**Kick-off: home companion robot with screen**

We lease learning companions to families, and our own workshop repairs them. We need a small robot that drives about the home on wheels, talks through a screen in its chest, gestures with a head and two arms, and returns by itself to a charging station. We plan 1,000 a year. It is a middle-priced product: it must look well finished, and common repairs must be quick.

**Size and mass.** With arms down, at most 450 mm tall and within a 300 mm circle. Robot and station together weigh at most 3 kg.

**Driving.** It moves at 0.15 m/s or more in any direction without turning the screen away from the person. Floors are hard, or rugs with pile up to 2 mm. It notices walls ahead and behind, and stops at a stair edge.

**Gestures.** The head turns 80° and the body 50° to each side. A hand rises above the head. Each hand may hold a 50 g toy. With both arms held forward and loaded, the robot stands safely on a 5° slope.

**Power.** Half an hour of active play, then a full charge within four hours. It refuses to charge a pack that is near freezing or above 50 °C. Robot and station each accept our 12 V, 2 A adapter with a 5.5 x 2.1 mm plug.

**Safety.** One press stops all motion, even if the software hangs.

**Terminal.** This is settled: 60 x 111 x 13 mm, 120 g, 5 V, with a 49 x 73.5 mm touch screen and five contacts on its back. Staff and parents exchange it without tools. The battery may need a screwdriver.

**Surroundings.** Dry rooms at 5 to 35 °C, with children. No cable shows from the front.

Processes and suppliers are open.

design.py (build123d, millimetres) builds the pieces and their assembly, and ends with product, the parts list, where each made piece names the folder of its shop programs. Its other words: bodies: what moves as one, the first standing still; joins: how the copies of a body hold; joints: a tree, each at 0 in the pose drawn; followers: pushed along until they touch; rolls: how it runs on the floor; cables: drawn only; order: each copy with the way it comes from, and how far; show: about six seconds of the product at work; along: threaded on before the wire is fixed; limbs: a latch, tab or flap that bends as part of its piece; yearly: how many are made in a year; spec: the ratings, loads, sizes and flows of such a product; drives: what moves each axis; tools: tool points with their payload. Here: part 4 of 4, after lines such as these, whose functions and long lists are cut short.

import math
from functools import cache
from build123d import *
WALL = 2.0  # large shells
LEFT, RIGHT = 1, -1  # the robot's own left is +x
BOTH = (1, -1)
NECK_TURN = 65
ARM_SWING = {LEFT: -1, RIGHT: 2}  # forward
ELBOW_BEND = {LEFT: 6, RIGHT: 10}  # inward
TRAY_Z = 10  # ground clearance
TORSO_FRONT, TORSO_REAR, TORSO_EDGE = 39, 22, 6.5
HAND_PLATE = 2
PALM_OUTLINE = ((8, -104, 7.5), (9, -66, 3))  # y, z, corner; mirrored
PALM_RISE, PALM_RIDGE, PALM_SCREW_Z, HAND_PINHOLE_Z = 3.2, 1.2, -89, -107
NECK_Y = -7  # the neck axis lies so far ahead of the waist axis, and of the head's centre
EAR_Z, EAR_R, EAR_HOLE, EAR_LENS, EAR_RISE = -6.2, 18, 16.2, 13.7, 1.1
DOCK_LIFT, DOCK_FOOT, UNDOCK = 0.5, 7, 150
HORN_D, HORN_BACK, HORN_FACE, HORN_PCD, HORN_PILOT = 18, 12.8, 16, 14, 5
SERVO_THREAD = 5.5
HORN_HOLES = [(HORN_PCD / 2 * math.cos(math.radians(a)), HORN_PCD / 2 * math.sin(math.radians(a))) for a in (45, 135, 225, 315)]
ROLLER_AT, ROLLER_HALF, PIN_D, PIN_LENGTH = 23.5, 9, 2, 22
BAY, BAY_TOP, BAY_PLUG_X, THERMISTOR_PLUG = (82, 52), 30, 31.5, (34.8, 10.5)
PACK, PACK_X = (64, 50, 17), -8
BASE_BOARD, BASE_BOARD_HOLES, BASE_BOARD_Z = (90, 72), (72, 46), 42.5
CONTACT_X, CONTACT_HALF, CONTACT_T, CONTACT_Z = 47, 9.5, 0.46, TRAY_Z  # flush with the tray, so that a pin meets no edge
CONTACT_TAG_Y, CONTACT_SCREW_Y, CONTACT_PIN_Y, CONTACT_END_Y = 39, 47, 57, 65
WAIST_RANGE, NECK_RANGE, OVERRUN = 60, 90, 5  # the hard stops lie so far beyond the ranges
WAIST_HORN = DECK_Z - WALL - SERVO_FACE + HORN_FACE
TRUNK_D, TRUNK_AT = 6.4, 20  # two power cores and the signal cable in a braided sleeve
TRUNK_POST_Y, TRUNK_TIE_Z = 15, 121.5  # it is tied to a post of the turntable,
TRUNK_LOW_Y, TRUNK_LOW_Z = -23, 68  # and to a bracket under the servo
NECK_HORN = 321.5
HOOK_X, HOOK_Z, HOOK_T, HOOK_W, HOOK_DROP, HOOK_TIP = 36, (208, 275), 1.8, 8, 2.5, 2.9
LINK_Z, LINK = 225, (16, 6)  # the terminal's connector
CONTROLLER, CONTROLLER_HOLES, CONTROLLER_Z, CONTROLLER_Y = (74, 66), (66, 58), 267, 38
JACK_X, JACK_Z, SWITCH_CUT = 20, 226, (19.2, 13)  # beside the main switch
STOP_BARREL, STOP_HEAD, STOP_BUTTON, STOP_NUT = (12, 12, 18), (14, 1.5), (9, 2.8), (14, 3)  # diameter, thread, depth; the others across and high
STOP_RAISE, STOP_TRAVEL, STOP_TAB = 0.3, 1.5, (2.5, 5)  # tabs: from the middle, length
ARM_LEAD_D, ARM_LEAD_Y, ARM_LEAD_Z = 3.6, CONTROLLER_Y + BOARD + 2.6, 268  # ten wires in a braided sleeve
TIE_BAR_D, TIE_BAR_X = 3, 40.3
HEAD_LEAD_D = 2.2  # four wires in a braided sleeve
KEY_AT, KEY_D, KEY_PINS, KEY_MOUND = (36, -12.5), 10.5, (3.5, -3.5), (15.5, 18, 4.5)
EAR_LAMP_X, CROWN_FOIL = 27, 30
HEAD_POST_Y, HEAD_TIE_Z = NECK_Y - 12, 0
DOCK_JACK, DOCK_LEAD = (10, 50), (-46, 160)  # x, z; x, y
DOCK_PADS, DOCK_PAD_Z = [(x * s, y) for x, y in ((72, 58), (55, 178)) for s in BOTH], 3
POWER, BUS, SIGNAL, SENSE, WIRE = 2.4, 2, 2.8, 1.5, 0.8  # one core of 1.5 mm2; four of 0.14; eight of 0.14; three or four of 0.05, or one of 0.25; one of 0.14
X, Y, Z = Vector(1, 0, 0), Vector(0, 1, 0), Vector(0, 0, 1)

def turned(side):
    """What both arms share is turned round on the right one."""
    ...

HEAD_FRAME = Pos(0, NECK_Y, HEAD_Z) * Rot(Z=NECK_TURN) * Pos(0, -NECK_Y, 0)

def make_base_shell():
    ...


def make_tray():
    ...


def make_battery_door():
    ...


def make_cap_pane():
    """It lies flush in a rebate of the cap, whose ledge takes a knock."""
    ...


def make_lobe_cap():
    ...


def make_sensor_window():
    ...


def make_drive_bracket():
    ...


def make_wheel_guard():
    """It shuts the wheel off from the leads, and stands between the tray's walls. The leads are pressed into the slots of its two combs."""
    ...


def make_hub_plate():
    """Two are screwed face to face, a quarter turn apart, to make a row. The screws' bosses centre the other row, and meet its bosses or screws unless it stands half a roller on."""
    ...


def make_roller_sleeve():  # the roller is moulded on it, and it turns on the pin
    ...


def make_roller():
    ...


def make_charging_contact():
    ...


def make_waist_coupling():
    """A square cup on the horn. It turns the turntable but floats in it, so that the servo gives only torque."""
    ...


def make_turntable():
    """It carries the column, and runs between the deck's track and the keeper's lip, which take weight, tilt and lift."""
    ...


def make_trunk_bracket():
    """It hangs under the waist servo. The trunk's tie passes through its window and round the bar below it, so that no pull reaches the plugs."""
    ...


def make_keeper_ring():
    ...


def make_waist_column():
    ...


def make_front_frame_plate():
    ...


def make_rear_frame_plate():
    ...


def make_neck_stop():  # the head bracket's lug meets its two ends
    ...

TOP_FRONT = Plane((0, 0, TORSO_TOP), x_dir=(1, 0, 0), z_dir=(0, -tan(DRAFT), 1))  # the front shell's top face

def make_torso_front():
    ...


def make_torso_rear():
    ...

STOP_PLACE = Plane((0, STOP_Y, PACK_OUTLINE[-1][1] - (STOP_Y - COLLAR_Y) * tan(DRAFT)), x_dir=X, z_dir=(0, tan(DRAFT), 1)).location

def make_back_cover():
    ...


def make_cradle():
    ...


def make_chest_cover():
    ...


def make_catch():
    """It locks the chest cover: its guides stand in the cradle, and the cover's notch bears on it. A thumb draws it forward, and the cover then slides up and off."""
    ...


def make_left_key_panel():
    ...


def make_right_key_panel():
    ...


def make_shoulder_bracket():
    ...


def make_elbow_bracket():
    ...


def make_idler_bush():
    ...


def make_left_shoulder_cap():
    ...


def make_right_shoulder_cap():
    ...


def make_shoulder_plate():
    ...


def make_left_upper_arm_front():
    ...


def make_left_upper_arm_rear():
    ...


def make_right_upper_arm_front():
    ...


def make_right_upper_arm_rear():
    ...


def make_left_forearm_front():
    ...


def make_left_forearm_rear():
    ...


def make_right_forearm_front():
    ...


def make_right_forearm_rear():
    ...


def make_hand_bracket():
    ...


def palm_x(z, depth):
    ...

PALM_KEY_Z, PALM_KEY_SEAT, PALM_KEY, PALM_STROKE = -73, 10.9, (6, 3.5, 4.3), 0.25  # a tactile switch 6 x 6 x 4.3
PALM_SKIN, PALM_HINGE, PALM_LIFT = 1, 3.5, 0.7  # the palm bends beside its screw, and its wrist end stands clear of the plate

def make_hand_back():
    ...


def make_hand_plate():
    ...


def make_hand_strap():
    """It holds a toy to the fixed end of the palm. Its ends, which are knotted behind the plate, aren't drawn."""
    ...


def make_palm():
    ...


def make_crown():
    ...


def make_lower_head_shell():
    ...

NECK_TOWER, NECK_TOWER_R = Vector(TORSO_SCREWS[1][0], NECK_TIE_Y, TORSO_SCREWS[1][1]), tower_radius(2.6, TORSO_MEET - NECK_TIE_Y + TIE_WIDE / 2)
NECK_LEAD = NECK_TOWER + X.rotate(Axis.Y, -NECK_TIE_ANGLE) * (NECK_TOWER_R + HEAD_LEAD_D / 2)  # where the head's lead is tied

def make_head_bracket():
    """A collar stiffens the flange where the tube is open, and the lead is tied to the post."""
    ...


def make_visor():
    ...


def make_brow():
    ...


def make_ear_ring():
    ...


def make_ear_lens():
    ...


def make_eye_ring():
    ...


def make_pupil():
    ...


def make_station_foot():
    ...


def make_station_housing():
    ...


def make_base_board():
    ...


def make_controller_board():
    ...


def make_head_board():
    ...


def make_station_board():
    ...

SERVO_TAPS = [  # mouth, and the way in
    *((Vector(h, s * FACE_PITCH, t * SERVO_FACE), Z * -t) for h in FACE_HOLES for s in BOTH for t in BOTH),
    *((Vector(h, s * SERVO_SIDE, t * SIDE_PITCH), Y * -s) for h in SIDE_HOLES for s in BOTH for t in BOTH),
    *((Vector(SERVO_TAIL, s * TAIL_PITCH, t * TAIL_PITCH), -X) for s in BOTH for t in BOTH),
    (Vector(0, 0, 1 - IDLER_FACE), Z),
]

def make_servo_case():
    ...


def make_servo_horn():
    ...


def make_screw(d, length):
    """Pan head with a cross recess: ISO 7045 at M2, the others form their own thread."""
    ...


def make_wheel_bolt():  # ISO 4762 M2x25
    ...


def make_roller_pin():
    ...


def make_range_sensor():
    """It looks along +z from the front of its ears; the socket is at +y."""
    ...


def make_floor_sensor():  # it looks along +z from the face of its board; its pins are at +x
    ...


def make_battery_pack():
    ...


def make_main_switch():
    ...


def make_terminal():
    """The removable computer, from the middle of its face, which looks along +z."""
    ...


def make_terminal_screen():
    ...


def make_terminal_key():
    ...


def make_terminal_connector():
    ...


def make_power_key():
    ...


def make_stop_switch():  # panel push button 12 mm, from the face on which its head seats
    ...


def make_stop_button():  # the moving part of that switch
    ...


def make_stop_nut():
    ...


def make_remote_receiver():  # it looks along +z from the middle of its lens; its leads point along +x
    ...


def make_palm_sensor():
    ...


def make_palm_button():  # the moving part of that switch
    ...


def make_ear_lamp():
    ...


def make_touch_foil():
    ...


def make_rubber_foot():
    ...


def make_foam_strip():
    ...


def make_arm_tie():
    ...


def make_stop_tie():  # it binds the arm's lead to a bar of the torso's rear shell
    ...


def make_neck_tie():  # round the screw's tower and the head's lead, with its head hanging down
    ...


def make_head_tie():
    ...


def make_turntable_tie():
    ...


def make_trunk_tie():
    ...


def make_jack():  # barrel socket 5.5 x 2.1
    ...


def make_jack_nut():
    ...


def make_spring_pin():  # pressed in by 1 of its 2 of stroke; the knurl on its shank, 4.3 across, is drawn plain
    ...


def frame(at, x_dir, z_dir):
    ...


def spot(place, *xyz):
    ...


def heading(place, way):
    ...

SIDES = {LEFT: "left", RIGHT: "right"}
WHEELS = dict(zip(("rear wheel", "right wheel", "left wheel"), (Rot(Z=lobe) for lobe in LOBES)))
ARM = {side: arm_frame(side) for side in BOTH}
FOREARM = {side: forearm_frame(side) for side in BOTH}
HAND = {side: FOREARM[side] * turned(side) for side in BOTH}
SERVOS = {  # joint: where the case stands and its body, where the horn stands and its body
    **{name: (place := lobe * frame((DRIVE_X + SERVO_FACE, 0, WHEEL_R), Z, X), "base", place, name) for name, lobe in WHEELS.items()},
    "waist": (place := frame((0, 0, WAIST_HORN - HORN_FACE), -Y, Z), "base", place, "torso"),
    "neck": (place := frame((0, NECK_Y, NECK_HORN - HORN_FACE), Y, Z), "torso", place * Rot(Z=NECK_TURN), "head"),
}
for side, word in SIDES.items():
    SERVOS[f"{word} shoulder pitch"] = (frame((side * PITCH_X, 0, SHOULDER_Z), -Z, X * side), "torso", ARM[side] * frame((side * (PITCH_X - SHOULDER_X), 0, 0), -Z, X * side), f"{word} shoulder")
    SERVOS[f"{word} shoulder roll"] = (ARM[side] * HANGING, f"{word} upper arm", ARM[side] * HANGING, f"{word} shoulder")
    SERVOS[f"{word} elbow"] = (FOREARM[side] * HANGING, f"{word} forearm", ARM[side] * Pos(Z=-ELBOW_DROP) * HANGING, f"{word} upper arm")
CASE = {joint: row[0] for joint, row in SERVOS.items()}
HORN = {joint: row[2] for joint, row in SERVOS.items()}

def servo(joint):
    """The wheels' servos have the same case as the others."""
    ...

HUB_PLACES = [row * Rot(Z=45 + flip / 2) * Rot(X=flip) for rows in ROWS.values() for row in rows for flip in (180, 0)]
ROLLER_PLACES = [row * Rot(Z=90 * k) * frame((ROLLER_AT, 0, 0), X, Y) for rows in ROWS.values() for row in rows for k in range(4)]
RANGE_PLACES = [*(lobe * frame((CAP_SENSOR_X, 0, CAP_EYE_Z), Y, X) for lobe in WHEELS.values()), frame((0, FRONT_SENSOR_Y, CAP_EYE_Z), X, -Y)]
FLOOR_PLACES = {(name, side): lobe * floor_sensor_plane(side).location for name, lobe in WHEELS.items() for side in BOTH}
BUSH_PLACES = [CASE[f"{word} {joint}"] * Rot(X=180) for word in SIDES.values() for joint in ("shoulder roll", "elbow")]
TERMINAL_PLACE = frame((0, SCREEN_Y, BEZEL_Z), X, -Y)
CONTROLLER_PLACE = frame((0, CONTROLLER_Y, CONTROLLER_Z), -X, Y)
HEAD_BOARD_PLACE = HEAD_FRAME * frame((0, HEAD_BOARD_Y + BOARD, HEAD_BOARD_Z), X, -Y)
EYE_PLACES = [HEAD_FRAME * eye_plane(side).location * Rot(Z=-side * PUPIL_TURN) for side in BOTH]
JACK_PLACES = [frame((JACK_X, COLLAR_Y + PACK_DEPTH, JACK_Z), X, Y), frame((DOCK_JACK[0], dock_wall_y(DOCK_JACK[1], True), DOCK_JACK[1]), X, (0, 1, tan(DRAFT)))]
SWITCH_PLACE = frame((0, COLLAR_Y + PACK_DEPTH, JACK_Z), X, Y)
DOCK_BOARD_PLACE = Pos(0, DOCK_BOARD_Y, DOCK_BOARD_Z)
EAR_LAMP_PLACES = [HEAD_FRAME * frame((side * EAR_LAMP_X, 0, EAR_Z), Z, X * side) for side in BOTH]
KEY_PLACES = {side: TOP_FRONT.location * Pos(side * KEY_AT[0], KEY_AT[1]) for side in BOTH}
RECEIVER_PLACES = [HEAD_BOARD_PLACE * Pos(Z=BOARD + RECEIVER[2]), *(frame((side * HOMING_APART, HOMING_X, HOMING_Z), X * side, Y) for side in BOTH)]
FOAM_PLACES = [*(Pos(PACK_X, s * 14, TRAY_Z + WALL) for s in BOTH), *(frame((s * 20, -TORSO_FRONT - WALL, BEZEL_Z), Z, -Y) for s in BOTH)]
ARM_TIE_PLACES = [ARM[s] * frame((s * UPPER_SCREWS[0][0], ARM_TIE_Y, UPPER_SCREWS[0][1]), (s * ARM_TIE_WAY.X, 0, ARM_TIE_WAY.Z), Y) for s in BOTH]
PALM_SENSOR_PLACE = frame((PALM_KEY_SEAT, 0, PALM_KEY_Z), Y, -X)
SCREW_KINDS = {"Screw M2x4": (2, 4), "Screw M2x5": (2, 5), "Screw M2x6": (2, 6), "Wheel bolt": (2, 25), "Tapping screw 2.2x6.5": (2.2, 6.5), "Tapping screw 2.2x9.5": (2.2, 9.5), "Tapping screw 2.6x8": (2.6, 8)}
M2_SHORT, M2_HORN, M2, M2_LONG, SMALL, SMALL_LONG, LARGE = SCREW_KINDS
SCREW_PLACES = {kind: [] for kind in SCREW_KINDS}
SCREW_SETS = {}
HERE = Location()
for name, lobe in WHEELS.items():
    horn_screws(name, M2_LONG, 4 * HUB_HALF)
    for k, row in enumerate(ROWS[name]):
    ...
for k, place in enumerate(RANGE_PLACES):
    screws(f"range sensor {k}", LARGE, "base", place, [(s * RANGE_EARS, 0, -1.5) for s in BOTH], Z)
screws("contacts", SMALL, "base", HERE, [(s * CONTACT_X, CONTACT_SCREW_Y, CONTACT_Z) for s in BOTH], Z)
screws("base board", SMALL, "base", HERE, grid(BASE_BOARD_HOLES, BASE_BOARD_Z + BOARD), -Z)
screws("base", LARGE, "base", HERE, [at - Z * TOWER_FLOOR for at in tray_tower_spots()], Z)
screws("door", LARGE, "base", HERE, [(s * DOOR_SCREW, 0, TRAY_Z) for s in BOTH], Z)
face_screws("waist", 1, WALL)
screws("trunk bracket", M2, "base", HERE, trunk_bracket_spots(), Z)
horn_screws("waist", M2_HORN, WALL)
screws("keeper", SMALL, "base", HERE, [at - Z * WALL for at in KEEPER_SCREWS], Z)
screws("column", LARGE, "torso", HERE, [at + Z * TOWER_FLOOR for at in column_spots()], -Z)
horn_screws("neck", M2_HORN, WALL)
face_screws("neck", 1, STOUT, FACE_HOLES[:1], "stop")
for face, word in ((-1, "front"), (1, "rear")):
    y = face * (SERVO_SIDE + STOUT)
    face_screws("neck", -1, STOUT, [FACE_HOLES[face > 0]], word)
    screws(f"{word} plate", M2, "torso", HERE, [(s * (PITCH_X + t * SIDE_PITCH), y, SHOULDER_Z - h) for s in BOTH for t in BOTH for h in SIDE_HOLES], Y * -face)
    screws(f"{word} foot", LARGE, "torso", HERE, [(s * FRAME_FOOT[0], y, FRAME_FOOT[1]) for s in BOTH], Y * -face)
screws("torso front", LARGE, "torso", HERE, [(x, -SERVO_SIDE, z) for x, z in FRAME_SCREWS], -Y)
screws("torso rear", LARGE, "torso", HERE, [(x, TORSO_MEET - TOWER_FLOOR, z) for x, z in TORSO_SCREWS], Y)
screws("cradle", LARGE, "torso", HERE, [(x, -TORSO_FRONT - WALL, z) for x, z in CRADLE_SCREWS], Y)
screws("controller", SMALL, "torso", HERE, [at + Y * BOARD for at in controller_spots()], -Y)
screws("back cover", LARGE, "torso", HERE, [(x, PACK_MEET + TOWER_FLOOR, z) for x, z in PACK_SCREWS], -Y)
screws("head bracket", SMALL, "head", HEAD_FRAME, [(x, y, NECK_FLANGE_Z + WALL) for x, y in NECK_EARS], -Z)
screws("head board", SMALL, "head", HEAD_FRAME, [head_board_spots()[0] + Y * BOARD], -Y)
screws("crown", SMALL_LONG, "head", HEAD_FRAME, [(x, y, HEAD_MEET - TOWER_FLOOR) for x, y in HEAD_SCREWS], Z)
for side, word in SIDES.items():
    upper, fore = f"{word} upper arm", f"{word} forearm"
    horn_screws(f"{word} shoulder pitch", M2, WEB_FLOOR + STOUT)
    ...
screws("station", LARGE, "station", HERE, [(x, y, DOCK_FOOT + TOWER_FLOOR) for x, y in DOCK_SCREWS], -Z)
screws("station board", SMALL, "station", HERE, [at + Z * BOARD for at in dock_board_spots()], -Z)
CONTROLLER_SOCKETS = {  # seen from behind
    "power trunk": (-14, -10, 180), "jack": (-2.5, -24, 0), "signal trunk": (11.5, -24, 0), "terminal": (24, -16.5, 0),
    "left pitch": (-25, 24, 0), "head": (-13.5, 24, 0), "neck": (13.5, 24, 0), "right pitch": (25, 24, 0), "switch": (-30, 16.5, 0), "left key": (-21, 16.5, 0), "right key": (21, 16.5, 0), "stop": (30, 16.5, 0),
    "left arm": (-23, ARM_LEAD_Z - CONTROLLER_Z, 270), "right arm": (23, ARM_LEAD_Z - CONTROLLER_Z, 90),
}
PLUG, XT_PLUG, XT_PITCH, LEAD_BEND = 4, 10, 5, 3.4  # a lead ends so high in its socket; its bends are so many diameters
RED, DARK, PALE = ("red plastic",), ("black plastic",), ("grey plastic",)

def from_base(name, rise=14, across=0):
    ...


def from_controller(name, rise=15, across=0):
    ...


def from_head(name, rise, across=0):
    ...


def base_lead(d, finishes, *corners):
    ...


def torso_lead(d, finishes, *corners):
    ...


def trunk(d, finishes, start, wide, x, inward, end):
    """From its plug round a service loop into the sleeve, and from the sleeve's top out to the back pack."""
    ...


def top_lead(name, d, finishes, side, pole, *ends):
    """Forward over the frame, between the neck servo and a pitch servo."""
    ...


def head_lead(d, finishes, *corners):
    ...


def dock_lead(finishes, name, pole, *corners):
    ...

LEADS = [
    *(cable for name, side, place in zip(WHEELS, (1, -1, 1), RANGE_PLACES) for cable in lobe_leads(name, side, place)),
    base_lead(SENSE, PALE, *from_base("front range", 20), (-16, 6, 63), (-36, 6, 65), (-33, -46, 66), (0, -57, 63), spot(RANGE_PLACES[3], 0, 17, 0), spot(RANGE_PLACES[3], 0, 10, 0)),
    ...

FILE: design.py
for pole, finish in ((-1, RED), (1, DARK)):
    across, (jack_x, jack_z), tab = pole * XT_PITCH / 2, DOCK_JACK, 3.5 + 3.5 * pole
    contact_x = -pole * CONTACT_X  # plus is on the robot's left, for its contact and for the station's pin under it
    stop_tab = spot(STOP_PLACE, -pole * STOP_TAB[0], 0, 1 - STOP_BARREL[2] - STOP_TAB[1])
    plug_x, plug_z = -CONTROLLER_SOCKETS["power trunk"][0] + across, CONTROLLER_Z + CONTROLLER_SOCKETS["power trunk"][1] - PLUG
    LEADS += [
        base_lead(POWER, finish, *((BAY_PLUG_X, across, z) for z in (BASE_BOARD_Z - XT_PLUG, 14.2)), (BAY_PLUG_X + 4, pole * 21.5, 15.5), (PACK_X + PACK[0] / 2 - 0.3, pole * 21.5, 18)),
        base_lead(SENSE, finish, *from_base("contacts", 19 - 2 * pole, pole), (contact_x, CONTACT_TAG_Y + 2, 57), (contact_x, CONTACT_TAG_Y + 0.7, TRAY_Z + 6.5)),
        base_lead(WIRE, PALE, *((THERMISTOR_PLUG[0], THERMISTOR_PLUG[1] + pole, z) for z in (BASE_BOARD_Z - PLUG, 25)), (31, 19 + pole, 24), (PACK_X + PACK[0] / 2 - 0.3, 19 + pole, 24)),
        *(top_lead(f"{word} key", WIRE, finish, side, pole, (side * 15 - pole, -16 - side * pole, 312.2), *(spot(KEY_PLACES[side], pole * KEY_PINS[0], KEY_PINS[1], h) for h in (-13.5 - side * pole / 2, -6))) for side, word in SIDES.items()),
        trunk(POWER, finish, from_base("power trunk", 26.5 + 1.3 * pole, -across), 21.5 + 1.5 * pole, 1.25 * pole, 1, [Vector(plug_x, ARM_LEAD_Y, z) for z in (223.5, plug_z)]),
        torso_lead(SENSE, finish, *(start := from_controller("jack", 14, pole)), (start[0].X, 54, 278 + 2 * pole), (JACK_X + 2 * pole, 54, 278 + 2 * pole), (JACK_X + 2.5 * pole, 52, 240), (JACK_X + 2.5 * pole, 51, JACK_Z + 2.2)),
        torso_lead(WIRE, RED, *(start := from_controller("switch", 12, pole)), (start[0].X, 58, 296 - pole), (12 + pole, 58, 296 - pole), (tab, 58, 244), (tab, 46, 234), (tab, 46, JACK_Z + 2)),
        torso_lead(WIRE, finish, *(start := from_controller("stop", 18.5, pole)), (start[0].X, 58, 250 - pole), (-9 - pole, 58, 250 - pole), (stop_tab.X, 56, 284), stop_tab - Z * 6, stop_tab),
        *(head_lead(WIRE, finish, *from_head("ears", 14, 2 * side + pole), (side * (EAR_LAMP_X - 10), 0, EAR_Z + 1.27 * pole), (side * (EAR_LAMP_X - 3.5), 0, EAR_Z + 1.27 * pole)) for side in BOTH),
        dock_lead(finish, "pins", pole, (DOCK_LEAD[0] - pole, DOCK_LEAD[1], 44 + pole), (DOCK_LEAD[0] - pole, DOCK_LEAD[1], 2.6), *((contact_x, y, z) for y, z in ((136, 2.6), (70, 2), (CONTACT_PIN_Y + 1, 1.8)))),
        dock_lead(finish, "jack", pole, (84, 152 + pole, 30), (84, 152 + pole, 58), (jack_x + 3, 160, jack_z + 1.5 * pole)),
    ]

# ================================================================ order of assembly
def put(copies, way=None, travel=40):
    copies = [copies] if isinstance(copies, str) else list(copies)
    return {"put": copies} if way is None else {"put": copies, "from": list(way), "travel": travel}


def tied(*copies):
    return {"put": list(copies), "in_place": "tied"}


def drive_in(name):
    copies, _, way = SCREW_SETS[name]
    return put(copies, way, 70 if name in ("station", "torso front", "torso rear", "base", "crown", "column") else 32)


def group(name, *steps):
    return {"group": name, "steps": list(steps)}


def drive_steps(k, name):
    out, steps, rows = heading(WHEELS[name], X), [], []
    for row in (2 * k, 2 * k + 1):
        numbers = range(4 * row + 1, 4 * row + 5)
        steps += [group(f"roller {n}", put(f"Roller sleeve-{n}"), *(put(f"{piece}-{n}", heading(ROLLER_PLACES[n - 1], Z), 30) for piece in ("Roller", "Roller pin"))) for n in numbers]
        steps.append(group(f"row {row}", put(f"Hub plate-{2 * row + 1}"), put([f"@roller {n}" for n in numbers], out), put(f"Hub plate-{2 * row + 2}", out), drive_in(f"{name} row {row % 2}")))
        rows.append(put(f"@row {row}", out))
    return [*steps, group(name, put(servo(name)), *rows, drive_in(f"{name} horn"), put(f"Drive bracket-{k + 1}", -out), drive_in(f"{name} case")),
            group(f"cap {k}", put(f"Lobe cap-{k + 1}"), put(f"Cap pane-{k + 1}", out), put(f"Range sensor-{k + 1}", -out), drive_in(f"range sensor {k}"))]


def arm_steps(n, side):
    word, name = SIDES[side], SIDES[side].title()
    pitch, roll, elbow = (f"{word} {joint}" for joint in ("shoulder pitch", "shoulder roll", "elbow"))
    out, down, rear, palm = heading(ARM[side], X * side), heading(ARM[side], -Z), heading(ARM[side], Y), heading(HAND[side], -X)
    return [
        group(f"{word} grip", put(f"Hand plate-{n}"), put(f"Palm-{n}", palm), put(f"Hand strap-{n}", palm)),
        group(f"{word} hand", put(f"Hand back-{n}"), put([f"Palm sensor-{n}", f"Palm button-{n}"], palm), put(f"@{word} grip", palm), drive_in(f"{word} palm"), put(f"Hand bracket-{n}", -palm), drive_in(f"{word} tang")),
        group(f"{word} forearm", put(servo(elbow)), put(f"@{word} hand", heading(HAND[side], Y)), drive_in(f"{word} hand bracket"), put(f"{name} forearm rear-1", rear), drive_in(f"{elbow} case"),
              put(f"{name} forearm front-1", -rear), drive_in(f"{word} forearm")),
        group(f"{word} limb", put(servo(roll)), put(f"Elbow bracket-{n}", down), drive_in(f"{word} elbow bracket"), put(f"@{word} forearm", down, 45), drive_in(f"{elbow} horn"),
              put(f"Idler bush-{2 * n}", rear), drive_in(f"{elbow} idler"), put(f"{name} upper arm rear-1", rear), drive_in(f"{roll} case"), tied(f"Arm tie-{n}"), put(f"{name} upper arm front-1", -rear), drive_in(f"{word} upper arm")),
        group(f"{word} arm", put(servo(pitch)), put(f"Shoulder plate-{n}", out), put(f"Shoulder bracket-{n}", out), drive_in(f"{pitch} horn"), put(f"@{word} limb", out, 60), drive_in(f"{roll} horn"),
              put(f"Idler bush-{2 * n - 1}", rear), drive_in(f"{roll} idler"), put(f"{name} shoulder cap-1", out, 50), drive_in(f"{word} cap")),
    ]


def head_steps():
    ahead, left = heading(HEAD_FRAME, -Y), heading(HEAD_FRAME, X)
    eyes = [step for n, place in enumerate(EYE_PLACES, 1) for step in ({"put": [f"Eye ring-{n}"], "path": [list(heading(place, -Z) * 8), list(ahead * -40)]}, put(f"Pupil-{n}", heading(place, Z), 15))]
    ears = [put(f"{piece}-{n}", left * side, 20) for n, side in enumerate(BOTH, 1) for piece in ("Ear ring", "Ear lens")]
    return [
        group("face board", put("Head board-1"), put("Remote receiver-1", ahead)),
        group("face", put("Visor-1"), *eyes, put("@face board", -ahead), drive_in("head board")),
        group("chin", put("Lower head shell-1"), put("Head bracket-1", Z, 60), drive_in("head bracket"), put(numbered("Ear lamp", 2), Z)),
        group("crown", put("Crown-1"), put("Brow-1", ahead), put("Touch foil-1", -Z, 50)),
        group("head", put(servo("neck")), put("Neck stop-1", Z), drive_in("neck stop"), put("@chin", Z), drive_in("neck horn"), tied("Head tie-1"), put("@face", ahead), *ears, put("@crown", Z), drive_in("crown")),
    ]


def numbered(piece, count):
    return [f"{piece}-{n}" for n in range(1, count + 1)]


ORDER = [
    *(step for k, name in enumerate(WHEELS) for step in drive_steps(k, name)),
    group("window", put("Sensor window-1"), put("Range sensor-4", Y), drive_in("range sensor 3")),
    group("base shell", put("Base shell-1"), put(servo("waist"), -Z, 90), drive_in("waist case"), put("Waist coupling-1", Z), drive_in("waist horn"),
          put("Turntable-1", Z), put("Keeper ring-1", Z), drive_in("keeper"), put("Trunk bracket-1", -Z, 70), drive_in("trunk bracket"), tied("Turntable tie-1", "Trunk tie-1"), put("@window", -Z)),
    *arm_steps(1, LEFT), *arm_steps(2, RIGHT), *head_steps(),
    group("frame", put("Front frame plate-1"), put("@head", Z, 50), drive_in("neck front"), put(["@left arm", "@right arm"], Y, 70), drive_in("front plate"), put("Rear frame plate-1", Y, 50), drive_in("rear plate"), drive_in("neck rear")),
    *(group(f"{word} key panel", put(f"{word.title()} key panel-1"), put(f"Power key-{n}", -TOP_FRONT.z_dir)) for n, word in enumerate(SIDES.values(), 1)),
    group("torso front", put("Torso front-1"), put([f"@{word} key panel" for word in SIDES.values()], heading(TOP_FRONT.location, Y))),
    group("back cover", put("Back cover-1"), put("Jack-1", Y), put("Jack nut-1", -Y), put(["Stop switch-1", "Stop button-1"], heading(STOP_PLACE, Z)),
          {"put": ["Stop nut-1"], "path": [list(heading(STOP_PLACE, -Z) * 23), [0, -40, 0]]}, put("Main switch-1", Y)),
    group("door", put("Battery door-1"), put(numbered("Foam strip", 2), Z)),
    group("station housing", put("Station housing-1"), put("Jack-2", heading(JACK_PLACES[1], Z)), {"put": ["Jack nut-2"], "path": [list(heading(JACK_PLACES[1], -Z) * 14), [0, 0, -40]]}),
    group("station", put("Station foot-1"), put(numbered("Rubber foot", 4), -Z), put(numbered("Spring pin", 2), Z), put("Station board-1", Z), drive_in("station board"), put("@station housing", Z, 70), drive_in("station")),
    put("Tray-1"),
    put(numbered("Charging contact", 2), -Z), drive_in("contacts"), put(numbered("Remote receiver", 3)[1:], Z), put(numbered("Floor sensor", 6), Z),
    *(step for n, name in enumerate(WHEELS, 1) for step in (put(f"@{name}", Z, 70), drive_in(f"{name} foot"), put(f"Wheel guard-{n}", Z, 70), drive_in(f"{name} guard"))),
    put("Base board-1", Z), drive_in("base board"),
    put([f"@cap {k}" for k in range(3)], Z, 50), put("@base shell", Z, 70), drive_in("base"),
    put("Waist column-1", Z), drive_in("column"),
    put("@frame", Z, 80), drive_in("front foot"), drive_in("rear foot"),
    put("@torso front", -Y, 90), drive_in("torso front"), tied("Neck tie-1"), put("Torso rear-1", Y, 70), drive_in("torso rear"),
    put("Cradle-1", -Y), drive_in("cradle"), put(["Terminal connector-1", "Foam strip-3", "Foam strip-4"], -Y),  # its lead goes back through the torso while the back pack is open
    put("Controller board-1", Y), drive_in("controller"), tied(*numbered("Stop tie", 2)), put("@back cover", Y), drive_in("back cover"),
    put(["Terminal-1", "Terminal screen-1", "Terminal key-1"], -Y), {"put": ["Chest cover-1"], "path": [[0, 0, HOOK_DROP + 0.1], [0, -40, 0]]}, put("Catch-1", -Y),
    put("Battery pack-1", -Z), put("@door", -Z), drive_in("door"),
    put("@station", Y, 120),
]

# ================================================================ bodies and joints
BODIES = {
    "base": [],
    **{name: [*numbered("Hub plate", 4 * k + 4)[-4:], *numbered("Roller pin", 8 * k + 8)[-8:]] for k, name in enumerate(WHEELS)},
    **{f"roller {n}": [f"Roller-{n}", f"Roller sleeve-{n}"] for n in range(1, len(ROLLER_PLACES) + 1)},
    "torso": [f"{piece}-1" for piece in ("Waist coupling", "Turntable", "Waist column", "Neck stop", "Main switch", "Front frame plate", "Rear frame plate", "Torso front", "Torso rear", "Back cover", "Controller board", "Jack", "Jack nut", "Cradle", "Terminal", "Terminal screen",
                                         "Terminal key", "Terminal connector", "Chest cover", "Catch", "Left key panel", "Right key panel", "Power key")],
    "head": [*(f"{piece}-1" for piece in ("Head bracket", "Lower head shell", "Crown", "Visor", "Brow", "Head board", "Remote receiver", "Touch foil", "Head tie")), *(f"{piece}-{n}" for piece in ("Ear ring", "Ear lens", "Ear lamp", "Eye ring", "Pupil") for n in (1, 2))],
}
BODIES["torso"] += ["Power key-2", "Foam strip-3", "Foam strip-4", *numbered("Stop tie", 2), "Neck tie-1", "Turntable tie-1", "Stop switch-1", "Stop nut-1"]
BODIES["stop button"] = ["Stop button-1"]
BODIES["station"] = ["Station foot-1", "Station housing-1", "Station board-1", "Jack-2", "Jack nut-2", *numbered("Spring pin", 2), *numbered("Rubber foot", 4)]
for n, word in enumerate(SIDES.values(), 1):
    BODIES[f"{word} shoulder"] = [f"Shoulder plate-{n}", f"Shoulder bracket-{n}", f"{word.title()} shoulder cap-1"]
    BODIES[f"{word} upper arm"] = [f"{word.title()} upper arm front-1", f"{word.title()} upper arm rear-1", f"Elbow bracket-{n}", f"Idler bush-{2 * n - 1}", f"Arm tie-{n}"]
    BODIES[f"{word} forearm"] = [f"{word.title()} forearm front-1", f"{word.title()} forearm rear-1", f"Idler bush-{2 * n}", *(f"{piece}-{n}" for piece in ("Hand bracket", "Hand plate", "Hand back", "Palm", "Hand strap", "Palm sensor"))]
    BODIES[f"{word} palm button"] = [f"Palm button-{n}"]
for joint, (_, case_body, _, horn_body) in SERVOS.items():
    BODIES[case_body].append(servo(joint)[0])
    BODIES[horn_body].append(servo(joint)[1])
for copies, body, _ in SCREW_SETS.values():
    BODIES[body] += copies


def hinge(name, on, moves, place, axis, span=None, drawn=0, **more):
    return {"name": name, "type": "hinge", "on": on, "moves": moves, "at": list(place.position), "axis": list(axis), **({"range": [end - drawn for end in span]} if span else {}), **more}


JOINTS = [
    *(hinge(name, "base", name, HORN[name] * Pos(Z=HORN_FACE), heading(HORN[name], Z)) for name in WHEELS),
    *(hinge(f"roller {n + 1}", list(WHEELS)[n // 8], f"roller {n + 1}", place, heading(place, Z)) for n, place in enumerate(ROLLER_PLACES)),
    hinge("waist", "base", "torso", Pos(Z=WAIST_HORN), Z, (-WAIST_RANGE, WAIST_RANGE)),
    hinge("neck", "torso", "head", Pos(0, NECK_Y, NECK_HORN), Z, (-NECK_RANGE, NECK_RANGE), NECK_TURN),
    {"name": "stop", "type": "slide", "on": "torso", "moves": "stop button", "at": list(spot(STOP_PLACE, 0, 0, STOP_HEAD[1])), "axis": list(heading(STOP_PLACE, -Z)), "range": [0, STOP_TRAVEL]},
    {"name": "undocking", "type": "slide", "on": "base", "moves": "station", "at": [0, CONTACT_PIN_Y, DOCK_FOOT], "axis": [0, 1, 0], "range": [0, UNDOCK], "loose": True},  # nothing joins the two: the station stays at its wall, and the robot drives off
]
for side, word in SIDES.items():
    JOINTS += [
        hinge(f"{word} shoulder pitch", "torso", f"{word} shoulder", HORN[f"{word} shoulder pitch"] * Pos(Z=HORN_FACE), -X, (-60, 170), ARM_SWING[side]),
        hinge(f"{word} shoulder roll", f"{word} shoulder", f"{word} upper arm", ARM[side], heading(ARM[side], Y * -side), (0, 100)),
        hinge(f"{word} elbow", f"{word} upper arm", f"{word} forearm", FOREARM[side], heading(ARM[side], Y * side), (0, 100), ELBOW_BEND[side], after={f"{word} shoulder roll": 90}),  # a hanging arm meets the torso first
        {"name": f"{word} palm switch", "type": "slide", "on": f"{word} forearm", "moves": f"{word} palm button", "at": list(spot(HAND[side] * PALM_SENSOR_PLACE, 0, 0, PALM_KEY[1])), "axis": list(heading(HAND[side], X)), "range": [0, PALM_STROKE]},
    ]
PALM_ROOT = PALM_SCREW_Z + PALM_HINGE - 0.5
LIMBS = [  # each palm bends at its groove and presses its switch
    {"name": f"{word} palm", "of": f"Palm-{n}", "box": [[-10, -12, PALM_ROOT], [10, 12, PALM_OUTLINE[1][1] + 2]], "range": [0, math.degrees(PALM_STROKE / (PALM_KEY_Z - PALM_ROOT))],
     "at": list(spot(HAND[side], palm_x(PALM_ROOT, HAND_PLATE + PALM_RISE - PALM_SKIN / 2), 0, PALM_ROOT)), "axis": list(heading(HAND[side], Y))} for n, (side, word) in enumerate(SIDES.items(), 1)
]

# ================================================================ the product
WHITE, BLUE, BLACK, GREY, SMOKED = "#eef0ea plastic", "#74aee6 plastic", "black plastic", "#8a8a8c plastic", "#5c5753 plastic"
ALUMINIUM, SERVO = "aluminium 5052-H32", "HerkuleX DRS-0101 bus servo with joint kit, 7.4 V, 266:1, 1.2 N m and 1.7 A at stall, with potentiometer and driver"
WHEEL_SERVO = "HerkuleX DRS-0102 bus servo with joint kit, 7.4 V, 266:1, 1.2 N m and 1.7 A at stall, with magnetic encoder that reads all round, and driver"
MADE = {
    ("ABS", WHITE): ("Base shell", "Tray", "Battery door", "Wheel guard", "Keeper ring", "Waist column", "Torso front", "Torso rear", "Back cover", "Cradle", "Chest cover", "Catch", "Left key panel", "Right key panel", "Crown", "Lower head shell", "Hand back", "Hand plate", "Station housing",
                     *(f"{word} {limb} {face}" for word in ("Left", "Right") for limb in ("upper arm", "forearm") for face in ("front", "rear"))),
    ("ABS", BLUE): ("Lobe cap", "Left shoulder cap", "Right shoulder cap", "Shoulder plate", "Palm", "Brow", "Ear ring", "Station foot"),
    ("PC", "#1a1210 plastic"): ("Sensor window", "Cap pane", "Pupil"),
    ("PC", SMOKED): ("Visor",),
    ("PC", GREY): ("Ear lens",),
    ("PC", WHITE): ("Eye ring",),
    ("PA6-GF30", BLACK): ("Hub plate", "Waist coupling", "Head bracket"),
    ("TPU", "dark grey plastic"): ("Roller",),
    ("acetal (POM)", "white plastic"): ("Turntable", "Idler bush"),
    ("brass C260", "brass"): ("Roller sleeve",),
    (ALUMINIUM, "aluminium"): ("Drive bracket", "Trunk bracket", "Front frame plate", "Rear frame plate", "Neck stop", "Shoulder bracket", "Elbow bracket", "Hand bracket"),
    ("phosphor bronze", "nickel"): ("Charging contact",),
    ("FR4", "green plastic"): ("Base board", "Controller board", "Head board", "Station board"),
}


def tapped(at, way, depth, d=2, pitch=0.4, male=False):
    return {"male": male, "d": d, "pitch": pitch, "from": list(at), "to": list(Vector(at) + way * depth)}


def unit(name, grams, finish=BLACK, material="ABS", **more):
    return {"bought": name, "grams": grams, "finish": finish, "material": material, **more}


PIECES = {name: {"folder": name.lower().replace(" ", "_"), "material": material, "finish": finish} for (material, finish), names in MADE.items() for name in names}
PIECES |= {kind: {"bought": f"ISO7045 M2x{length}" if d == 2 else f"TAPPING {d}x{length}"} for kind, (d, length) in SCREW_KINDS.items()} | {M2_LONG: {"bought": "ISO4762 M2x25"}}
TERMINAL_NAME = "Android terminal with 3.5 inch touch screen, camera, microphone, loudspeaker, wireless LAN and its own protected cell, 5 V 0.5 A"
STOP_NAME = "panel push button 12 mm, momentary, flush, 2 A"
SERVO_KINDS = {"Servo": SERVO, "Wheel servo": WHEEL_SERVO}
PIECES |= {
    **{f"{kind} case": unit(name, 42, material="PA6", threads=[tapped(at, way, SERVO_THREAD) for at, way in SERVO_TAPS]) for kind, name in SERVO_KINDS.items()},
    **{f"{kind} horn": unit(name, 3, material="PA6", threads=[tapped((u, v, HORN_FACE), -Z, HORN_FACE - HORN_BACK) for u, v in HORN_HOLES]) for kind, name in SERVO_KINDS.items()},
    "Roller pin": {"bought": f"ISO2338 {PIN_D}x{PIN_LENGTH}"},
    "Range sensor": unit("Sharp GP2Y0A21 infrared range sensor, 5 V 30 mA", 3.6),
    "Floor sensor": unit("Sharp GP2Y0D805Z0F infrared distance sensor on its carrier board, 5 to 50 mm, 5 V 5 mA", 1.3),
    "Battery pack": unit("lithium polymer battery pack 2S, 7.4 V 3000 mAh, 30 A, with protection board, balancer, and a thermistor of 10 kohm, B 4100, on a plug of its own", 135, "dark grey plastic"),
    "Main switch": unit("rectangular rocker switch 21 x 15, cut-out 19.2 x 13, 1-pole, 10 A", 4, material="PA6"),
    "Terminal": unit(TERMINAL_NAME, 104, "#120d0b plastic"),
    "Terminal screen": unit(TERMINAL_NAME, 15, "#382d22 plastic", "glass"),
    "Terminal key": unit(TERMINAL_NAME, 1, "#4a423c plastic"),
    "Terminal connector": unit("spring contact connector, 5 pins, 2.5 pitch, 1 A", 1.5),
    "Power key": unit("low-profile push button 10.5 mm, momentary, 12 V 50 mA", 1, "#141416 plastic"),
    "Stop switch": unit(STOP_NAME, 5, "stainless steel", "stainless steel 304", threads=[tapped((0, 0, 0), -Z, STOP_BARREL[1], STOP_BARREL[0], 0.75, True)]),
    "Stop button": unit(STOP_NAME, 0.8, "#c0281e paint", "stainless steel 304"),
    "Stop nut": unit(STOP_NAME, 1.1, "nickel", "nickel brass", threads=[tapped((0, 0, -WALL), -Z, STOP_NUT[1], STOP_BARREL[0], 0.75)]),
    "Remote receiver": unit("infrared remote control receiver 38 kHz, 5 V 1 mA", 0.5),
    **{f"Palm {part}": unit("tactile switch 6 x 6 x 4.3, surface mount, 1.6 N, stroke 0.25", grams) for part, grams in (("sensor", 0.2), ("button", 0.02))},
    "Ear lamp": {"bought": "LED 5"},
    "Touch foil": unit("self-adhesive copper foil, disc 30", 0.4, "copper", "copper"),
    "Rubber foot": {"bought": "FOOT 10x3"},
    "Hand strap": unit("woven elastic 6 x 1, 90 long, that pulls 1 N when stretched by a fifth", 0.5, WHITE, "PA6"),
    "Foam strip": unit("self-adhesive polyurethane foam strip 50 x 8 x 1.5", 0.1, "dark grey foam", "foam"),
    **{f"{place} tie": unit("cable tie 100 x 2.5", 0.1, material="PA6") for place in ("Arm", "Neck", "Turntable", "Trunk")},
    **{f"{place} tie": unit("cable tie 60 x 2.5", 0.1, material="PA6") for place in ("Stop", "Head")},
    "Jack": {"bought": "JACK 5.5x2.1"},
    "Jack nut": {"bought": "ISO4035 M8x1"},
    "Spring pin": unit("spring-loaded charging pin with ball tip and knurled shank, 4 mm, 12 V 3 A", 0.6, "gold", "brass"),
}

WAVE = {"right shoulder pitch": 150, "right shoulder roll": 25, "right elbow": 50}
product = {
    "name": "Home companion robot",
    "yearly": 1000,
    "pieces": PIECES,
    "bodies": BODIES,

    "joins": [
        ["Sensor window-1", "Base shell-1", "glue"], ["Main switch-1", "Back cover-1", "snap"], ["Catch-1", "Cradle-1", "snap"], ["Terminal connector-1", "Cradle-1", "glue"],
        ["Terminal screen-1", "Terminal-1", "glue"], ["Terminal key-1", "Terminal-1", "glue"],
        *([copy, "Tray-1", "glue"] for copy in (*numbered("Remote receiver", 3)[1:], *numbered("Floor sensor", 6))), *([copy, "Station foot-1", "glue"] for copy in numbered("Rubber foot", 4)),
        *([f"Cap pane-{n}", f"Lobe cap-{n}", "glue"] for n in (1, 2, 3)),
        *([f"Roller-{n}", f"Roller sleeve-{n}", "overmould"] for n in range(1, len(ROLLER_PLACES) + 1)),
        *([f"Hand strap-{n}", f"Hand plate-{n}", "tie"] for n in (1, 2)),
        *([copy, "Torso rear-1", "tie"] for copy in numbered("Stop tie", 2)), *([f"Foam strip-{n}", on, "glue"] for n, on in enumerate(("Battery door-1", "Battery door-1", "Cradle-1", "Cradle-1"), 1)),
        *([f"Arm tie-{n}", f"{word.title()} upper arm rear-1", "tie"] for n, word in enumerate(SIDES.values(), 1)),
        ["Neck tie-1", "Torso front-1", "tie"], ["Head tie-1", "Head bracket-1", "tie"], ["Turntable tie-1", "Turntable-1", "tie"], ["Trunk tie-1", "Trunk bracket-1", "tie"],
        *(join for n, word in enumerate(SIDES.values(), 1) for join in ([f"{word.title()} key panel-1", "Torso front-1", "glue"], [f"Power key-{n}", f"{word.title()} key panel-1", "glue"])),
        ["Remote receiver-1", "Head board-1", "glue"],  # its leads are soldered
        ["Visor-1", "Lower head shell-1", "glue"], ["Brow-1", "Crown-1", "glue"], ["Touch foil-1", "Crown-1", "glue"],
        *(join for n in (1, 2) for join in ([f"Ear ring-{n}", "Lower head shell-1", "glue"], [f"Ear lens-{n}", f"Ear ring-{n}", "glue"], [f"Eye ring-{n}", "Visor-1", "glue"], [f"Pupil-{n}", f"Eye ring-{n}", "glue"],
                                            [f"Ear lamp-{n}", "Lower head shell-1", "glue"], [f"Palm sensor-{n}", f"Hand back-{n}", "glue"], [f"Spring pin-{n}", "Station foot-1", "press"])),  # the pins hold by their knurl
    ],
    "joints": JOINTS,
    "limbs": LIMBS,
    "followers": [{"joint": f"{word} palm switch", "between": [f"Palm button-{n}", f"{word} palm"], "toward": -1} for n, word in enumerate(SIDES.values(), 1)],
    "drives": [{"joint": joint, "by": servo(joint), "rated": 0.4, "peak": 1.2, "speed": 360, "brake": False} for joint in SERVOS],  # rated is taken as a third of stall
    "tools": [{"on": f"Palm-{n}", "at": list(spot(HAND[side], 0, 0, PALM_SCREW_Z - 10)), "payload_kg": 0.05} for n, side in enumerate(BOTH, 1)],
    "rolls": {"along": [0, -1, 0], "wheels": [[name, *numbered("Roller", 8 * k + 8)[-8:]] for k, name in enumerate(WHEELS)]},
    # Rails. Pack 7.4 V, through its protection board, an XT30 plug and the 20 A fuse on the base board.
    #   Servo rail: switched by two P-channel transistors on the base board. 1.7 A a servo at stall, 18.7 A if all stall, about 3 A in a dance; 11.9 A of the peak go up the power trunk, 1.5 mm2 on XT30.
    #   Logic, 1 A: from the pack or, on the station, straight from the adapter, through a diode each, a 1.5 A resettable fuse, the signal trunk and the main switch, to the controller's converter.
    #   5 V 0.8 A from that converter for the processor and, through a load switch, the terminal and, behind a 0.25 A resettable fuse, the head; 5 V 0.17 A from the servo rail for the base board's processor and twelve sensors.
    #   Charging: an adapter of 12 V 2 A, through the station's pins and the contacts or through the jack in the back pack, each with its own 2 A fuse and diode, to a clamp and the charger on the base board: 1.2 A, 8.4 V, ended by its timer.
    #   The pack's thermistor reaches the charger on two wires and a plug of its own: it charges only from 4 to 45 deg C, and not at all with that plug out.
    #   Docked or asleep, the servo rail is off: the pack then gets the whole 1.2 A, or gives 5 mA.
    # Stop. The servo rail is on only while a flip-flop on the controller is set. The stop button on top of the back pack clears it by wire, whatever the processor does, and the main switch takes its supply away.
    #   The key on each shoulder lies in parallel with that button, so that a finger on it stops the neck too; when the head looks aside and covers one, the other is free.
    # Drives. Each servo holds its own bridge and position sensor, has no brake, and has four wires of its own, 0.14 mm2: ground, 7.4 V behind a 1.5 A resettable fuse, its TX, its RX.
    #   The leads are straight; the bus is crossed once, at the controller's processor, which listens on the servos' TX and sends on their RX.
    #   Base board: three wheels and the waist, a socket each. Controller: neck and two pitch servos, a socket each, and a ten-pole socket for each arm: roll servo, elbow servo and palm switch.
    # Sensors. Four range sensors, six floor sensors and two homing receivers: three-core leads to the base board's inputs, reported over the signal trunk, which also carries the bus.
    #   Stop button, both keys, head board and the terminal's serial link: a lead each to the controller. The head board lights eyes, face and ears, reads the remote receiver, and senses a hand on the crown through the foil.
    #   The station's board sends a left and a right beam with different codes; the robot backs along the line where it sees both, and keeps the two receivers lit alike.
    # The head's lead alone has JST ZH plugs, so that it fits neither a servo's socket nor the ears'.
    # The other leads end in JST PH, PHD and XT30 plugs; the housings aren't drawn
    "cables": [wire for bundle in LEADS for wire in bundle],
    "order": ORDER,
    "show": [
        {"move": {"roll": UNDOCK, "undocking": UNDOCK, "neck": -NECK_TURN}, "seconds": 1.4},
        {"light": True, "seconds": 0.3},
        {"move": {**WAVE, "waist": 30, "neck": -NECK_TURN - 35, "left shoulder roll": 35, "left elbow": 55}, "seconds": 1.3},
        {"move": {"right shoulder roll": 60, "right elbow": 0}, "seconds": 0.6},
        {"move": {**WAVE, "waist": -35, "neck": 25 - NECK_TURN, "left shoulder pitch": 85, "left shoulder roll": 60, "left elbow": 70}, "seconds": 1.2},
        {"move": {joint: 0 for joint in SERVOS if joint not in WHEELS}, "seconds": 1.4},
    ],
    "spec": {"size": [262, None, 401], "grams": 2400, "volts": 7.4},
}

if __name__ == "__main__":
    servo_case, servo_horn, hub_plate, roller, roller_pin = make_servo_case(), make_servo_horn(), make_hub_plate(), make_roller(), make_roller_pin()
    wheel_servo_case, wheel_servo_horn, cap_pane, wheel_guard = make_servo_case(), make_servo_horn(), make_cap_pane(), make_wheel_guard()
    lobe_cap, drive_bracket, range_sensor, floor_sensor, contact = make_lobe_cap(), make_drive_bracket(), make_range_sensor(), make_floor_sensor(), make_charging_contact()
    shoulder_plate, shoulder_bracket, elbow_bracket, idler_bush = make_shoulder_plate(), make_shoulder_bracket(), make_elbow_bracket(), make_idler_bush()
    hand_bracket, hand_plate, hand_back, palm, palm_sensor = make_hand_bracket(), make_hand_plate(), make_hand_back(), make_palm(), make_palm_sensor()
    ear_ring, ear_lens, eye_ring, pupil = make_ear_ring(), make_ear_lens(), make_eye_ring(), make_pupil()
    jack, jack_nut, spring_pin = make_jack(), make_jack_nut(), make_spring_pin()
    roller_sleeve, palm_button, ear_lamp, rubber_foot = make_roller_sleeve(), make_palm_button(), make_ear_lamp(), make_rubber_foot()
    receiver, foam_strip, arm_tie, stop_tie = make_remote_receiver(), make_foam_strip(), make_arm_tie(), make_stop_tie()
    power_key, hand_strap = make_power_key(), make_hand_strap()
    screw = {kind: make_wheel_bolt() if kind == M2_LONG else make_screw(*size) for kind, size in SCREW_KINDS.items()}
    assembly = Compound(children=[
        HERE * make_tray(),  # Tray-1
        HERE * make_base_shell(),  # Base shell-1
        HERE * make_sensor_window(),  # Sensor window-1
        HERE * make_battery_door(),  # Battery door-1
        Pos(PACK_X, 0, BAY_TOP - PACK[2] / 2) * make_battery_pack(),  # Battery pack-1
        Pos(Z=BASE_BOARD_Z) * make_base_board(),  # Base board-1
        SWITCH_PLACE * make_main_switch(),  # Main switch-1
        *[lobe * lobe_cap for lobe in WHEELS.values()],  # Lobe cap
        *[lobe * cap_pane for lobe in WHEELS.values()],  # Cap pane
        *[lobe * drive_bracket for lobe in WHEELS.values()],  # Drive bracket
        *[lobe * wheel_guard for lobe in WHEELS.values()],  # Wheel guard
        *[place * hub_plate for place in HUB_PLACES],  # Hub plate
        *[place * roller for place in ROLLER_PLACES],  # Roller
        *[place * roller_sleeve for place in ROLLER_PLACES],  # Roller sleeve
        *[place * Pos(Z=-PIN_LENGTH / 2) * roller_pin for place in ROLLER_PLACES],  # Roller pin
        *[place * range_sensor for place in RANGE_PLACES],  # Range sensor
        *[place * floor_sensor for place in FLOOR_PLACES.values()],  # Floor sensor
        *[Pos(X=side * CONTACT_X) * contact for side in BOTH],  # Charging contact
        *[CASE[joint] * wheel_servo_case for joint in WHEELS],  # Wheel servo case
        *[HORN[joint] * wheel_servo_horn for joint in WHEELS],  # Wheel servo horn
        *[CASE[joint] * servo_case for joint in SERVOS if joint not in WHEELS],  # Servo case
        *[HORN[joint] * servo_horn for joint in SERVOS if joint not in WHEELS],  # Servo horn
        HERE * make_waist_coupling(),  # Waist coupling-1
        HERE * make_turntable(),  # Turntable-1
        HERE * make_keeper_ring(),  # Keeper ring-1
        HERE * make_trunk_bracket(),  # Trunk bracket-1
        frame((0, TRUNK_LOW_Y, TRUNK_LOW_Z), X, Y) * make_trunk_tie(),  # Trunk tie-1
        frame((0, TRUNK_AT, TRUNK_TIE_Z), -Y, Z) * make_turntable_tie(),  # Turntable tie-1
        HERE * make_waist_column(),  # Waist column-1
        HERE * make_front_frame_plate(),  # Front frame plate-1
        HERE * make_rear_frame_plate(),  # Rear frame plate-1
        HERE * make_neck_stop(),  # Neck stop-1
        HERE * make_torso_front(),  # Torso front-1
        HERE * make_torso_rear(),  # Torso rear-1
        HERE * make_back_cover(),  # Back cover-1
        STOP_PLACE * make_stop_switch(),  # Stop switch-1
        STOP_PLACE * make_stop_button(),  # Stop button-1
        STOP_PLACE * make_stop_nut(),  # Stop nut-1
        frame(NECK_TOWER, NECK_LEAD - NECK_TOWER, Y) * make_neck_tie(),  # Neck tie-1
        CONTROLLER_PLACE * make_controller_board(),  # Controller board-1
        HERE * make_cradle(),  # Cradle-1
        TERMINAL_PLACE * make_terminal(),  # Terminal-1
        TERMINAL_PLACE * make_terminal_screen(),  # Terminal screen-1
        TERMINAL_PLACE * make_terminal_key(),  # Terminal key-1
        frame((0, -TORSO_FRONT - WALL, LINK_Z), X, -Y) * make_terminal_connector(),  # Terminal connector-1
        HERE * make_chest_cover(),  # Chest cover-1
        HERE * make_catch(),  # Catch-1
        TOP_FRONT.location * make_left_key_panel(),  # Left key panel-1
        TOP_FRONT.location * make_right_key_panel(),  # Right key panel-1
        *[place * power_key for place in KEY_PLACES.values()],  # Power key
        *[place * receiver for place in RECEIVER_PLACES],  # Remote receiver
        *[place * foam_strip for place in FOAM_PLACES],  # Foam strip
        *[place * arm_tie for place in ARM_TIE_PLACES],  # Arm tie
        *[frame((side * TIE_BAR_X, ARM_LEAD_Y, ARM_LEAD_Z), -Y, X) * stop_tie for side in BOTH],  # Stop tie
        *[ARM[side] * turned(side) * shoulder_plate for side in BOTH],  # Shoulder plate
        *[ARM[side] * Rot(Y=-90 * side) * shoulder_bracket for side in BOTH],  # Shoulder bracket
        *[ARM[side] * elbow_bracket for side in BOTH],  # Elbow bracket
        *[place * idler_bush for place in BUSH_PLACES],  # Idler bush
        ARM[LEFT] * make_left_shoulder_cap(),  # Left shoulder cap-1
        ARM[RIGHT] * make_right_shoulder_cap(),  # Right shoulder cap-1
        ARM[LEFT] * make_left_upper_arm_front(),  # Left upper arm front-1
        ARM[LEFT] * make_left_upper_arm_rear(),  # Left upper arm rear-1
        ARM[RIGHT] * make_right_upper_arm_front(),  # Right upper arm front-1
        ARM[RIGHT] * make_right_upper_arm_rear(),  # Right upper arm rear-1
        FOREARM[LEFT] * make_left_forearm_front(),  # Left forearm front-1
        FOREARM[LEFT] * make_left_forearm_rear(),  # Left forearm rear-1
        FOREARM[RIGHT] * make_right_forearm_front(),  # Right forearm front-1
        FOREARM[RIGHT] * make_right_forearm_rear(),  # Right forearm rear-1
        *[place * hand_bracket for place in HAND.values()],  # Hand bracket
        *[place * hand_plate for place in HAND.values()],  # Hand plate
        *[place * hand_back for place in HAND.values()],  # Hand back
        *[place * hand_strap for place in HAND.values()],  # Hand strap
        *[place * palm for place in HAND.values()],  # Palm
        *[place * PALM_SENSOR_PLACE * palm_sensor for place in HAND.values()],  # Palm sensor
        *[place * PALM_SENSOR_PLACE * palm_button for place in HAND.values()],  # Palm button
        HEAD_FRAME * make_head_bracket(),  # Head bracket-1
        HEAD_FRAME * frame((0, HEAD_POST_Y + (TIE_BAR_D + HEAD_LEAD_D) / 2, HEAD_TIE_Z), -Y, Z) * make_head_tie(),  # Head tie-1
        HEAD_FRAME * make_lower_head_shell(),  # Lower head shell-1
        HEAD_FRAME * make_crown(),  # Crown-1
        HEAD_FRAME * make_visor(),  # Visor-1
        HEAD_FRAME * make_brow(),  # Brow-1
        HEAD_BOARD_PLACE * make_head_board(),  # Head board-1
        *[HEAD_FRAME * turned(side) * ear_ring for side in BOTH],  # Ear ring
        *[HEAD_FRAME * turned(side) * ear_lens for side in BOTH],  # Ear lens
        *[place * ear_lamp for place in EAR_LAMP_PLACES],  # Ear lamp
        HEAD_FRAME * make_touch_foil(),  # Touch foil-1
        *[place * eye_ring for place in EYE_PLACES],  # Eye ring
        *[place * pupil for place in EYE_PLACES],  # Pupil
        HERE * make_station_foot(),  # Station foot-1
        HERE * make_station_housing(),  # Station housing-1
        DOCK_BOARD_PLACE * make_station_board(),  # Station board-1
        *[Pos(x, y, DOCK_PAD_Z) * rubber_foot for x, y in DOCK_PADS],  # Rubber foot
        *[Pos(side * CONTACT_X, CONTACT_PIN_Y, DOCK_FOOT) * spring_pin for side in BOTH],  # Spring pin
        *[place * jack for place in JACK_PLACES],  # Jack
        *[place * Pos(Z=-WALL - 4) * jack_nut for place in JACK_PLACES],  # Jack nut
        *[place * screw[M2_SHORT] for place in SCREW_PLACES[M2_SHORT]],  # Screw M2x4
        *[place * screw[M2_HORN] for place in SCREW_PLACES[M2_HORN]],  # Screw M2x5
        *[place * screw[M2] for place in SCREW_PLACES[M2]],  # Screw M2x6
        *[place * screw[M2_LONG] for place in SCREW_PLACES[M2_LONG]],  # Wheel bolt
        *[place * screw[SMALL] for place in SCREW_PLACES[SMALL]],  # Tapping screw 2.2x6.5
        *[place * screw[SMALL_LONG] for place in SCREW_PLACES[SMALL_LONG]],  # Tapping screw 2.2x9.5
        *[place * screw[LARGE] for place in SCREW_PLACES[LARGE]],  # Tapping screw 2.6x8
    ])
